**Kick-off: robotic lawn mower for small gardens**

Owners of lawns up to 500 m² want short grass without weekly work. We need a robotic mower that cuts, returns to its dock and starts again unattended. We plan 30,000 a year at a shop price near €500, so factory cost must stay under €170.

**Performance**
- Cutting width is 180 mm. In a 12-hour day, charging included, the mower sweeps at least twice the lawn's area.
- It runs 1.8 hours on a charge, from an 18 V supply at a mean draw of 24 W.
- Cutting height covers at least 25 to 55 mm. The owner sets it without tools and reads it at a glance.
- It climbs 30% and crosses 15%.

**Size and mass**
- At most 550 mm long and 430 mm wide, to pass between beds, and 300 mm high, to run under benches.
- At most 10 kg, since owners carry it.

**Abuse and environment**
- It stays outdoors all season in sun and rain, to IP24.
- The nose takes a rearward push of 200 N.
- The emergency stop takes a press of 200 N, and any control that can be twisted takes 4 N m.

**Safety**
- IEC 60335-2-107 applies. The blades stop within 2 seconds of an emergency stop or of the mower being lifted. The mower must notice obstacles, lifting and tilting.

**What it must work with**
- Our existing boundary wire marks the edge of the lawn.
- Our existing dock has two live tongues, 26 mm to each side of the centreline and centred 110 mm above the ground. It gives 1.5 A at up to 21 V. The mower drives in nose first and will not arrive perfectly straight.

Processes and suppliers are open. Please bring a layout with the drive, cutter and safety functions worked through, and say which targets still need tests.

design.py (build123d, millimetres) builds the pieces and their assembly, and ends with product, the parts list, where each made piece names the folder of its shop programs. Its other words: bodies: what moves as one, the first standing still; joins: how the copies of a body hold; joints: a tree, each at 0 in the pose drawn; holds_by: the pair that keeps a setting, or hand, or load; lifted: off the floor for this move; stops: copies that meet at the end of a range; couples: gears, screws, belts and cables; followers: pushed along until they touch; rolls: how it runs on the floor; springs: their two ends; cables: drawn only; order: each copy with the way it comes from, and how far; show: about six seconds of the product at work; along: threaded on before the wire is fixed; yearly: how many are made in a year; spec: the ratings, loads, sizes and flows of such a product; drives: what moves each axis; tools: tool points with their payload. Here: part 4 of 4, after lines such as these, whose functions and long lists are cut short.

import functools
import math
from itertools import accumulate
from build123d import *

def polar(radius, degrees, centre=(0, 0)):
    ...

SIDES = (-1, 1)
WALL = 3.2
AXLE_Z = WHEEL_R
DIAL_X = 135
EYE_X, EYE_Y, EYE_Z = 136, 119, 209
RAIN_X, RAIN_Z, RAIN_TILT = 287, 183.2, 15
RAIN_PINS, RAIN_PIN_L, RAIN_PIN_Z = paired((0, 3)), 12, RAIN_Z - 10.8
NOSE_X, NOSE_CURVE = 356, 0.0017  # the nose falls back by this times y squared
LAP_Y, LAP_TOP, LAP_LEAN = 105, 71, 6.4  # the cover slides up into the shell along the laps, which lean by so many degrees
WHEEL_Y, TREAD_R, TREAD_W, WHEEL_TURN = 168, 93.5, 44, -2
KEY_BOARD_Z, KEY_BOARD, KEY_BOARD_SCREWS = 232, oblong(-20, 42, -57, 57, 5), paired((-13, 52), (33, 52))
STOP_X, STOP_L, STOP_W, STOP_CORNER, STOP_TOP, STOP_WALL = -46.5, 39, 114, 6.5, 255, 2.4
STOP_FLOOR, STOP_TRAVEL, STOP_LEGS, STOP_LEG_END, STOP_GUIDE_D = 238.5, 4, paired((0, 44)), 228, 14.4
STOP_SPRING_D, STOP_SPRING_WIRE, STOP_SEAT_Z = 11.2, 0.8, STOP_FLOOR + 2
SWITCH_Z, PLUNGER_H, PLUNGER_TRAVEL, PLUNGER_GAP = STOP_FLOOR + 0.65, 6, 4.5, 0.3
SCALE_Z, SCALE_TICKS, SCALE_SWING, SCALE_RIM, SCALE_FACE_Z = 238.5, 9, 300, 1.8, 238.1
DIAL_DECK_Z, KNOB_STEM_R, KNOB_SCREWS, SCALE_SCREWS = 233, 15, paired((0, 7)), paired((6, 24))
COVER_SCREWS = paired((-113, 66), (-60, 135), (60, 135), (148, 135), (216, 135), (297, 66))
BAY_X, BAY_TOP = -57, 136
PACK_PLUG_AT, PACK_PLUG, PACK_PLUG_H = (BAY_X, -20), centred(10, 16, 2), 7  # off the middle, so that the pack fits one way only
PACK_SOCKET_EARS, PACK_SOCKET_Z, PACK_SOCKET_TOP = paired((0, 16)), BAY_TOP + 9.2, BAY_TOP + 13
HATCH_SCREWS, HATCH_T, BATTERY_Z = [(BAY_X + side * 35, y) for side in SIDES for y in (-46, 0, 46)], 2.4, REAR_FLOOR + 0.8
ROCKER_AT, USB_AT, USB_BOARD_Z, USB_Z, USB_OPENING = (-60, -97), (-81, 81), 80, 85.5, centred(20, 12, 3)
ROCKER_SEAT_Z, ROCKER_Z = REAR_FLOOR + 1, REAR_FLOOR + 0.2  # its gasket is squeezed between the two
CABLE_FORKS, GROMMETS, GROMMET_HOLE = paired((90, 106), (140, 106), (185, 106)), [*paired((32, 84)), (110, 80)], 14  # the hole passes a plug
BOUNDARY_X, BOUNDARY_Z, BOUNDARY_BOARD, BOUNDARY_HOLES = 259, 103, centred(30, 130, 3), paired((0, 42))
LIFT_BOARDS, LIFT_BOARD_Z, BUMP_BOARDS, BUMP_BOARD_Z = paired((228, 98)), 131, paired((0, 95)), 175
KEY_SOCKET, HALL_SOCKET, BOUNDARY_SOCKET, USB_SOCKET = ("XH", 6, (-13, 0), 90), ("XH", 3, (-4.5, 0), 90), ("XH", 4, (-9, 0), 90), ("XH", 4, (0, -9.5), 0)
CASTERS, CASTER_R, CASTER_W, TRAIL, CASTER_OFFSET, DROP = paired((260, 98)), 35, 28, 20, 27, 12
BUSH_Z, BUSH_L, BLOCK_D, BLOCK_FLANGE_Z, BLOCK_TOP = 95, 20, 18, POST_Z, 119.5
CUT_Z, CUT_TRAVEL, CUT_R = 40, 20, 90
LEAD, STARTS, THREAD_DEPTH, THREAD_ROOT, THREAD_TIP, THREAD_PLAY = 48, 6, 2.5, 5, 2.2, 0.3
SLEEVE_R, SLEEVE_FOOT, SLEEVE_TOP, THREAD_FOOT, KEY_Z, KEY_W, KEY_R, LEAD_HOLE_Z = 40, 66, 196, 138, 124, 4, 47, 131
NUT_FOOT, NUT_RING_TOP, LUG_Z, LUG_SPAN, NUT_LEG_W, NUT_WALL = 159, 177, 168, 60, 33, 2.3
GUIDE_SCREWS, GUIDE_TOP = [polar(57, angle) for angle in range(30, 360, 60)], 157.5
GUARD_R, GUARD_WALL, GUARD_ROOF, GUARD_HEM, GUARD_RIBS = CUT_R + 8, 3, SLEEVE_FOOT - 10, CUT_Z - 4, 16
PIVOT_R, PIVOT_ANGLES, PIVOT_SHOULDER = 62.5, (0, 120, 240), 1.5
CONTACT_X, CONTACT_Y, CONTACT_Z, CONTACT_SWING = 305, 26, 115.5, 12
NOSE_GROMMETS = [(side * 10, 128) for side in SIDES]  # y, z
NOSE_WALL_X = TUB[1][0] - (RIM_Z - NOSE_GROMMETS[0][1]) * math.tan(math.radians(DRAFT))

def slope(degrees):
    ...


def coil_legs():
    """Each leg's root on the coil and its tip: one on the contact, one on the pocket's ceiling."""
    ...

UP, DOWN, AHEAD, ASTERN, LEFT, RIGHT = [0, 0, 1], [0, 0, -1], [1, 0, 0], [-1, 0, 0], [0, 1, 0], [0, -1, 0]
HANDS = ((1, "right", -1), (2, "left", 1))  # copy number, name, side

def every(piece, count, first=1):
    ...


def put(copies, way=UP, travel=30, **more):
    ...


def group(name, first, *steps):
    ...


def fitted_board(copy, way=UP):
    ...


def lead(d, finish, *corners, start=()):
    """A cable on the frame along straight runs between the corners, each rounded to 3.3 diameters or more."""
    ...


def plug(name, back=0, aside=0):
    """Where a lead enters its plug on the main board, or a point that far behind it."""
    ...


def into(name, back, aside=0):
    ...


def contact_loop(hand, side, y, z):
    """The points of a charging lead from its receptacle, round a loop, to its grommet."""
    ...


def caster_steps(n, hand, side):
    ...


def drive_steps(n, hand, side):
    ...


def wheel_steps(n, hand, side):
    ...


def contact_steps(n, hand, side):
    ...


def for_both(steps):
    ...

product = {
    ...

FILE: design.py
    "joints": [
        *({"name": f"{hand} wheel", "type": "hinge", "on": "frame", "moves": f"{hand} wheel", "at": [0, side * WHEEL_Y, AXLE_Z], "axis": LEFT} for _, hand, side in HANDS),
        *({"name": f"{hand} caster", "type": "turn-slide", "on": "frame", "moves": f"{hand} caster", "at": [*CASTERS[n - 1], BUSH_Z], "axis": DOWN, "range": [0, DROP], "lifted": True} for n, hand, _ in HANDS),
        *({"name": f"{hand} caster wheel", "type": "hinge", "on": f"{hand} caster", "moves": f"{hand} caster wheel", "at": [CASTERS[n - 1][0] - TRAIL, CASTERS[n - 1][1], CASTER_R], "axis": LEFT} for n, hand, _ in HANDS),
        {"name": "dial", "type": "hinge", "on": "frame", "moves": "dial", "at": [DIAL_X, 0, DIAL_DECK_Z], "axis": DOWN, "range": [-SCALE_SWING / 2, SCALE_SWING / 2], "holds_by": ["Dial O-ring-1", "Knob-1"]},
        {"name": "cutting height", "type": "slide", "on": "frame", "moves": "cutter carriage", "at": [DIAL_X, 0, KEY_Z], "axis": UP, "range": [-CUT_TRAVEL, CUT_TRAVEL]},
        {"name": "disc", "type": "hinge", "on": "cutter carriage", "moves": "disc", "at": [DIAL_X, 0, SLEEVE_FOOT + WALL], "axis": DOWN},
        *({"name": f"blade {n}", "type": "hinge", "on": "disc", "moves": f"blade {n}", "at": [*polar(PIVOT_R, angle, (DIAL_X, 0)), CUT_Z], "axis": UP} for n, angle in enumerate(PIVOT_ANGLES, 1)),
        {"name": "stop bar", "type": "slide", "on": "frame", "moves": "stop bar", "at": [STOP_X, 0, STOP_FLOOR], "axis": DOWN, "range": [0, STOP_TRAVEL]},
        {"name": "stop switch", "type": "slide", "on": "frame", "moves": "button", "at": [STOP_X, 0, SWITCH_Z + 1.5], "axis": DOWN, "range": [0, PLUNGER_TRAVEL]},
        {"name": "main switch", "type": "hinge", "on": "frame", "moves": "rocker", "at": [*ROCKER_AT, ROCKER_Z], "axis": ASTERN, "range": [0, 20], "holds_by": ["Main switch-1", "Main switch rocker-1"]},
        *({"name": f"{hand} contact", "type": "hinge", "on": "frame", "moves": f"{hand} contact", "at": [CONTACT_X, side * CONTACT_Y, CONTACT_Z], "axis": RIGHT, "range": [0, CONTACT_SWING]} for _, hand, side in HANDS),
    ],
    "couples": [{"follows": "cutting height", "drive": "dial", "ratio": LEAD / 360, "starts": STARTS, "between": ["Motor sleeve-1", "Height sleeve-1"]}],
    "followers": [{"joint": "stop switch", "between": ["Stop switch button-1", "Stop bar-1"], "toward": -1}],
    "stops": [
        {"joint": "cutting height", "at": -CUT_TRAVEL, "between": ["Motor sleeve-1", "Sleeve guide-1"]},
        {"joint": "cutting height", "at": CUT_TRAVEL, "between": ["Motor sleeve-1", "Height sleeve-1"]},
        {"joint": "stop bar", "at": 0, "between": ["Stop washer-1", "Upper cover-1"]},
        {"joint": "stop bar", "at": STOP_TRAVEL, "between": ["Stop bar-1", "Upper cover-1"]},
        *({"joint": f"{hand} caster.slide", "at": at, "between": pair} for n, hand, _ in HANDS for at, pair in ((0, [f"Thrust washer-{n}", f"Caster bush-{n}"]), (DROP, [f"Stem clip-{3 * n - 1}", f"Bearing block-{n}"]))),
        *({"joint": f"{hand} contact", "at": at, "between": [f"Contact-{n}", "Contact carrier-1"]} for n, hand, _ in HANDS for at in (0, CONTACT_SWING)),
    ],
    "springs": [
        *({"copy": f"Stop spring-{n}", "from": ["frame", [STOP_X, y, STOP_SEAT_Z]], "to": ["stop bar", [STOP_X, y, STOP_TOP - STOP_WALL]]} for n, (_, y) in enumerate(STOP_LEGS, 1)),
        *({"copy": f"Contact spring-{n}", **{end: [body, list(Vector(CONTACT_X, side * CONTACT_Y, CONTACT_Z) + tip)] for end, body, (_, tip) in zip(("to", "from"), (f"{hand} contact", "frame"), coil_legs())}} for n, hand, side in HANDS),
    ],
    "drives": [
        *({"joint": f"{hand} wheel", "by": [f"Gearmotor case-{n}", f"Gearmotor output-{n}"], "rated": 2.5, "peak": 4.5, "speed": 200, "brake": False} for n, hand, _ in HANDS),
        {"joint": "disc", "by": ["Cutter motor stator-1", "Cutter motor rotor-1"], "rated": 0.15, "peak": 0.3, "speed": 18600, "brake": False},
    ],
    "tools": [{"on": "Blade disc-1", "at": [DIAL_X, 0, CUT_Z], "payload_kg": 0}],
    "rolls": {"along": AHEAD, "wheels": [[f"{hand} {joint}", f"{piece}-{n}"] for n, hand, _ in HANDS for joint, piece in (("wheel", "Rear wheel"), ("caster wheel", "Caster wheel"))]},
    # Rails: the pack's 18 V (10 A fuse) passes the main switch and feeds three bridges on the main board. The dock's constant current, 1.5 A up to 21 V,
    # comes in by the two contacts, the outer pins of a 4-way plug, a 2 A fuse, the controller's charge switch, a shunt and a diode. From the pack or the dock a step-down converter gives 5 V, 0.5 A and a regulator 3.3 V, 0.3 A.
    # Wheel motors: 0.8 A rated, 1.5 A peak, bridges U4 and U5, an 8-core lead each (3 phases, 3 Hall signals, 5 V, ground) on a 3 A plug.
    # Cutter motor: 3.3 A rated, 6 A peak, gate driver U6, six MOSFETs and a shunt with amplifier U13, an 8-core lead on a 10 A plug. All three brake by shorting their phases.
    # Stop switch: normally closed. A push or a broken lead clears a latch, which brakes both wheels and the cutter without the controller, until the start key is pressed.
    # Two lift and two collision Hall boards (3 cores), key board (6), boundary board (4, on a 5-way plug, since its supply is 3.3 V), two ultrasonic sensors and USB board (4), rain pins (2): a lead each to the controller.
    # The shell's three leads pass the upper cover, plug first, before their split grommets go in. Shell and cover come off as one: loops let them be raised by 90,
    # and a hand reaches the main board's plugs through the wheel arches. Each charging lead has a loop of 60 that follows its contact's swing.
    "cables": [
        lead(4.5, "red rubber", (*PACK_PLUG_AT, PACK_SOCKET_TOP), (*PACK_PLUG_AT, 168), (BAY_X, -68, 168), plug("battery")),
        *(lead(2.6, "red rubber", *((ROCKER_AT[0], ROCKER_AT[1] + side * 3.5, z) for z in (ROCKER_Z + 22, 131)), *((x, -68 + side * 2, 131) for x in (-25, 12)), *into("switch", 16, side * 2)) for side in SIDES),
        *(lead(4.5, "black rubber", (0, side * 26, AXLE_Z + 19), (0, side * 26, 135), *into(f"{hand} wheel", 42)) for _, hand, side in HANDS),
        lead(5.5, "blue rubber", (150, 104, 108), (75, 104, 108), (12, 104, 128), *into("cutter", 24), start=[["cutter carriage", [DIAL_X, y, LEAD_HOLE_Z], LEFT] for y in (24.5, 48)]),
        *(lead(1.6, "red rubber", *((STOP_X + side * 2.5, 0, z) for z in (SWITCH_Z - 23, 198)), (STOP_X + side * 2.5, 50 - side, 198), (-22 - side, 50 - side, 198), (-22 - side, -11 - side, 186), *into("stop", 50, -side * 1.25)) for side in SIDES),
        lead(4, "grey rubber", (*KEY_SOCKET[2], KEY_BOARD_Z - 10), (*KEY_SOCKET[2], 206), (-13, -40, 206), (42, -40, 206), (42, 15, 200), (10, 15, 198), *into("keypad", 36)),
        lead(3.6, "grey rubber", *((USB_AT[0] - USB_SOCKET[2][1], USB_AT[1], z) for z in (USB_BOARD_Z + 11.6, 135)), *into("usb", 66)),
        lead(3.6, "grey rubber", (BOUNDARY_X - 9, 0, BOUNDARY_Z + 11.6), (BOUNDARY_X - 9, 0, 130), (203, -86, 128), (192, -103, 108), (33, -103, 108), *into("boundary", 13)),
        *(lead(2.4, finish, (NOSE_WALL_X + 1, y, z), (270, y, z), (240, y - 28, 121), (206, -88 + 2 * side, 121), (200, -105 + 2 * side, 101), (26 + 2 * side, -105 + 2 * side, 101), *into("charge", 14 - 2 * side, -6 * side), start=contact_loop(hand, side, y, z)) for (_, hand, side), (y, z), finish in zip(HANDS, NOSE_GROMMETS, ("red rubber", "black rubber"))),
        *(lead(3.5, "yellow rubber", (x + HALL_SOCKET[2][0], y, LIFT_BOARD_Z + 11.6), (x + HALL_SOCKET[2][0], y, 156), (200, side * 106, 156), (200, side * 109, 107), (34, side * 109, 107), *into(f"{hand} lift", 13)) for (_, hand, side), (x, y) in zip(HANDS, LIFT_BOARDS)),
        *(lead(3.5, "yellow rubber", (x + HALL_SOCKET[2][0], y, BUMP_BOARD_Z - 11.6), (x + HALL_SOCKET[2][0], y, 148), (-40, y, 148), (-40, side * 70, 148), (4, side * 70, 148), *into(f"{hand} bump", 18)) for (_, hand, side), (x, y) in zip(HANDS, BUMP_BOARDS)),
        *(lead(3.5, "black rubber", (EYE_X - 21.4, side * EYE_Y, EYE_Z), (92, side * EYE_Y, EYE_Z), (60, side * 114, 202), (-20, side * 114, 200), (-20, y, 200), (x, y, 200), (x, y, 166), (x, side * 50, 158), (4, side * 50, 157), *into(f"{hand} eye", 42)) for (_, hand, side), (x, y) in zip(HANDS, GROMMETS)),
        *(lead(1, "black rubber", (RAIN_X + x, y, RAIN_PIN_Z), (RAIN_X + x, y, 164), (RAIN_X - 10, y / 4, 164), (RAIN_X - 14, y / 4, 164)) for x, y in RAIN_PINS),
        lead(3.5, "black rubber", (RAIN_X - 14, 0, 164), (262, 0, 166), (214, 62, 185), (182, 101, 190), (140, 101, 193), (*GROMMETS[2], 205), (*GROMMETS[2], 165), (150, 76, 165), (150, 102, 165), (26, 96, 168), (26, 92, 135), *into("rain", 22)),
    ],
    "order": [
        {"put": ["Deck-1"]},
        *for_both(caster_steps),
        *for_both(drive_steps),
        group("height unit", "Motor sleeve-1", put("Cutter motor O-ring-1", UP, 135), put(["Cutter motor stator-1", "Cutter motor rotor-1"], UP, 160), put(every("Motor lock washer", 4), DOWN), put(every("Cutter motor screw", 4), DOWN), put("Sleeve guide-1", DOWN, 100), put("Sleeve seal-1", DOWN, 50), put("Height sleeve-1", UP, 45, lead=LEAD, at=[DIAL_X, 0, LUG_Z])),
        put("@height unit", UP, 110),
        put(every("Guide screw", len(GUIDE_SCREWS))),
        put("Ballast-1", UP, 60),
        put("Ballast plate-1", UP, 50),
        put(every("Ballast screw", 2)),
        fitted_board("Boundary board-1"),
        put("@boundary board-1", UP, 50),
        put(every("Boundary board screw", 2)),
        fitted_board("USB board-1"),
        put("@usb board-1", UP, 70),
        put(every("USB board screw", 2)),
        put("USB cap-1", ASTERN),
        put(["Main switch-1", "Main switch rocker-1", "Main switch gasket-1"], DOWN),
        fitted_board("Main board-1", ASTERN),
        group("controller", "Board box-1", put("@main board-1", ASTERN), put(every("Main board screw", 6), ASTERN)),
        put("@controller", UP, 50),
        put(every("Box screw", 2)),
        put(every("Nose grommet", 2), AHEAD),
        group("charging unit", "Contact carrier-1", *for_both(contact_steps)),
        put("@charging unit", AHEAD),
        put(every("Carrier screw", 2), AHEAD, 45),
        put("Battery socket-1"),
        put(every("Battery socket screw", 2)),
        put("Deck seal-1"),
        fitted_board("Key board-1", DOWN),
        fitted_board("Hall board-3", DOWN),
        fitted_board("Hall board-4", DOWN),
        group("rain sensor", "Rain plate-1", put(every("Rain pin", 2))),
        group(
            "body", "Shell-1",
            put(every("Shell insert", 4), DOWN), put([*every("Bushing stud", 4), *every("Shell bushing", 4), *every("Bushing foot", 4)], DOWN), put(every("Collision magnet", 2), DOWN), put(every("Sensor ring", 2), AHEAD, 60), put(every("Ultrasonic sensor", 2), AHEAD, 75),
            put("@rain sensor"), put("Front cover-1", [slope(LAP_LEAN), 0, -1], 125), put(every("Front cover screw", 4), DOWN), put(every("Front ear screw", 2), DOWN),
        ),
        group(
            "lid", "Upper cover-1",
            put("Keypad film-1"), put("Key mat-1", DOWN, 110), put("@key board-1", DOWN, 100), put(every("Key board screw", 4), DOWN),
            put(["Stop switch-1", "Stop switch button-1", "Stop switch gasket-1"], UP, 35), put("Stop switch nut-1", DOWN), put(every("Stop spring", 2)), put("Stop bar-1"), put(every("Stop washer", 2), DOWN), put(every("Stop screw", 2), DOWN), put(every("Stop boot", 2), DOWN),
            put("@hall board-3", DOWN, 45), put("@hall board-4", DOWN, 45), put(every("Hall board screw", 4, 5), DOWN),
            put(every("Cover grommet", len(GROMMETS))), put("Vent membrane-1"), put("Dial O-ring-1"), put("Scale plate-1"), put(every("Scale screw", 2)),
            put("@body", UP, 240), put(every("Bushing washer", 4), DOWN), put(every("Bushing screw", 4), DOWN),
        ),
        put("@lid", UP, 240),
        put(every("Cover screw", len(COVER_SCREWS)), DOWN),
        put("Knob-1"),
        put(every("Knob screw", 2), UP, 50),
        put("Knob cap-1"),
        put("Blade guard-1", DOWN, 50),
        put(every("Guard screw", 3), DOWN),
        put("Adaptor-1", DOWN),
        put("Spindle washer-1", DOWN),
        put("Spindle nut-1", DOWN),
        group("cutter", "Blade disc-1", put(every("Blade insert", 3)), put(every("Blade", 3), DOWN), put(every("Blade screw", 3), DOWN)),
        put("@cutter", DOWN),
        put(every("Disc lock washer", 3), DOWN),
        put(every("Disc screw", 3), DOWN),
        put("Disc cover-1", DOWN),
        put(every("Disc cover screw", 3), DOWN),
        put("Under guard-1", DOWN, 50),
        put(every("Under guard screw", 2), DOWN),
        *for_both(wheel_steps),
        put("Battery-1", DOWN, 90),
        group("hatch", "Battery cover-1", put("Battery seal-1"), put("Battery pad-1")),
        put("@hatch", DOWN),
        put(every("Hatch screw", len(HATCH_SCREWS)), DOWN),
    ],
    "show": [
        {"move": {"dial": 150}, "seconds": 0.8},
        {"move": {"dial": -75}, "seconds": 1},
        {"move": {"roll": 600, "disc": 3600}, "seconds": 2.2, "steady": True},
        {"move": {"roll": 450, "disc": 5040, "right caster.turn": 180, "left caster.turn": 180}, "seconds": 0.9, "steady": True},
        {"move": {"roll": 750, "disc": 6840, "right caster.turn": 360, "left caster.turn": 360}, "seconds": 1.1, "steady": True},
        {"move": {"stop bar": STOP_TRAVEL}, "seconds": 0.3},
    ],
    "spec": {
        "size": [495, 385, 255], "grams": 8600, "volts": 18, "watts": 24, "ip": 24, "run_hours": 1.8,
        "work": [{"drive": "dial", "by": "hand", "out": "cutting height", "travel": 2 * CUT_TRAVEL, "newtons": 12}],
        "loads": [
            *({"joint": f"{hand} wheel", "newton_metres": 4.5} for _, hand, _ in HANDS),
            {"joint": "dial", "newton_metres": 4},
            {"joint": "stop bar", "newtons": 200},
            {"on": "Front cover-1", "newtons": 200, "way": ASTERN, "at": [NOSE_X, 0, 70]},
            {"on": "Blade guard-1", "newtons": 88, "way": AHEAD, "at": [DIAL_X - GUARD_R, 0, GUARD_HEM + 1]},
        ],
    },
}  # fmt: skip
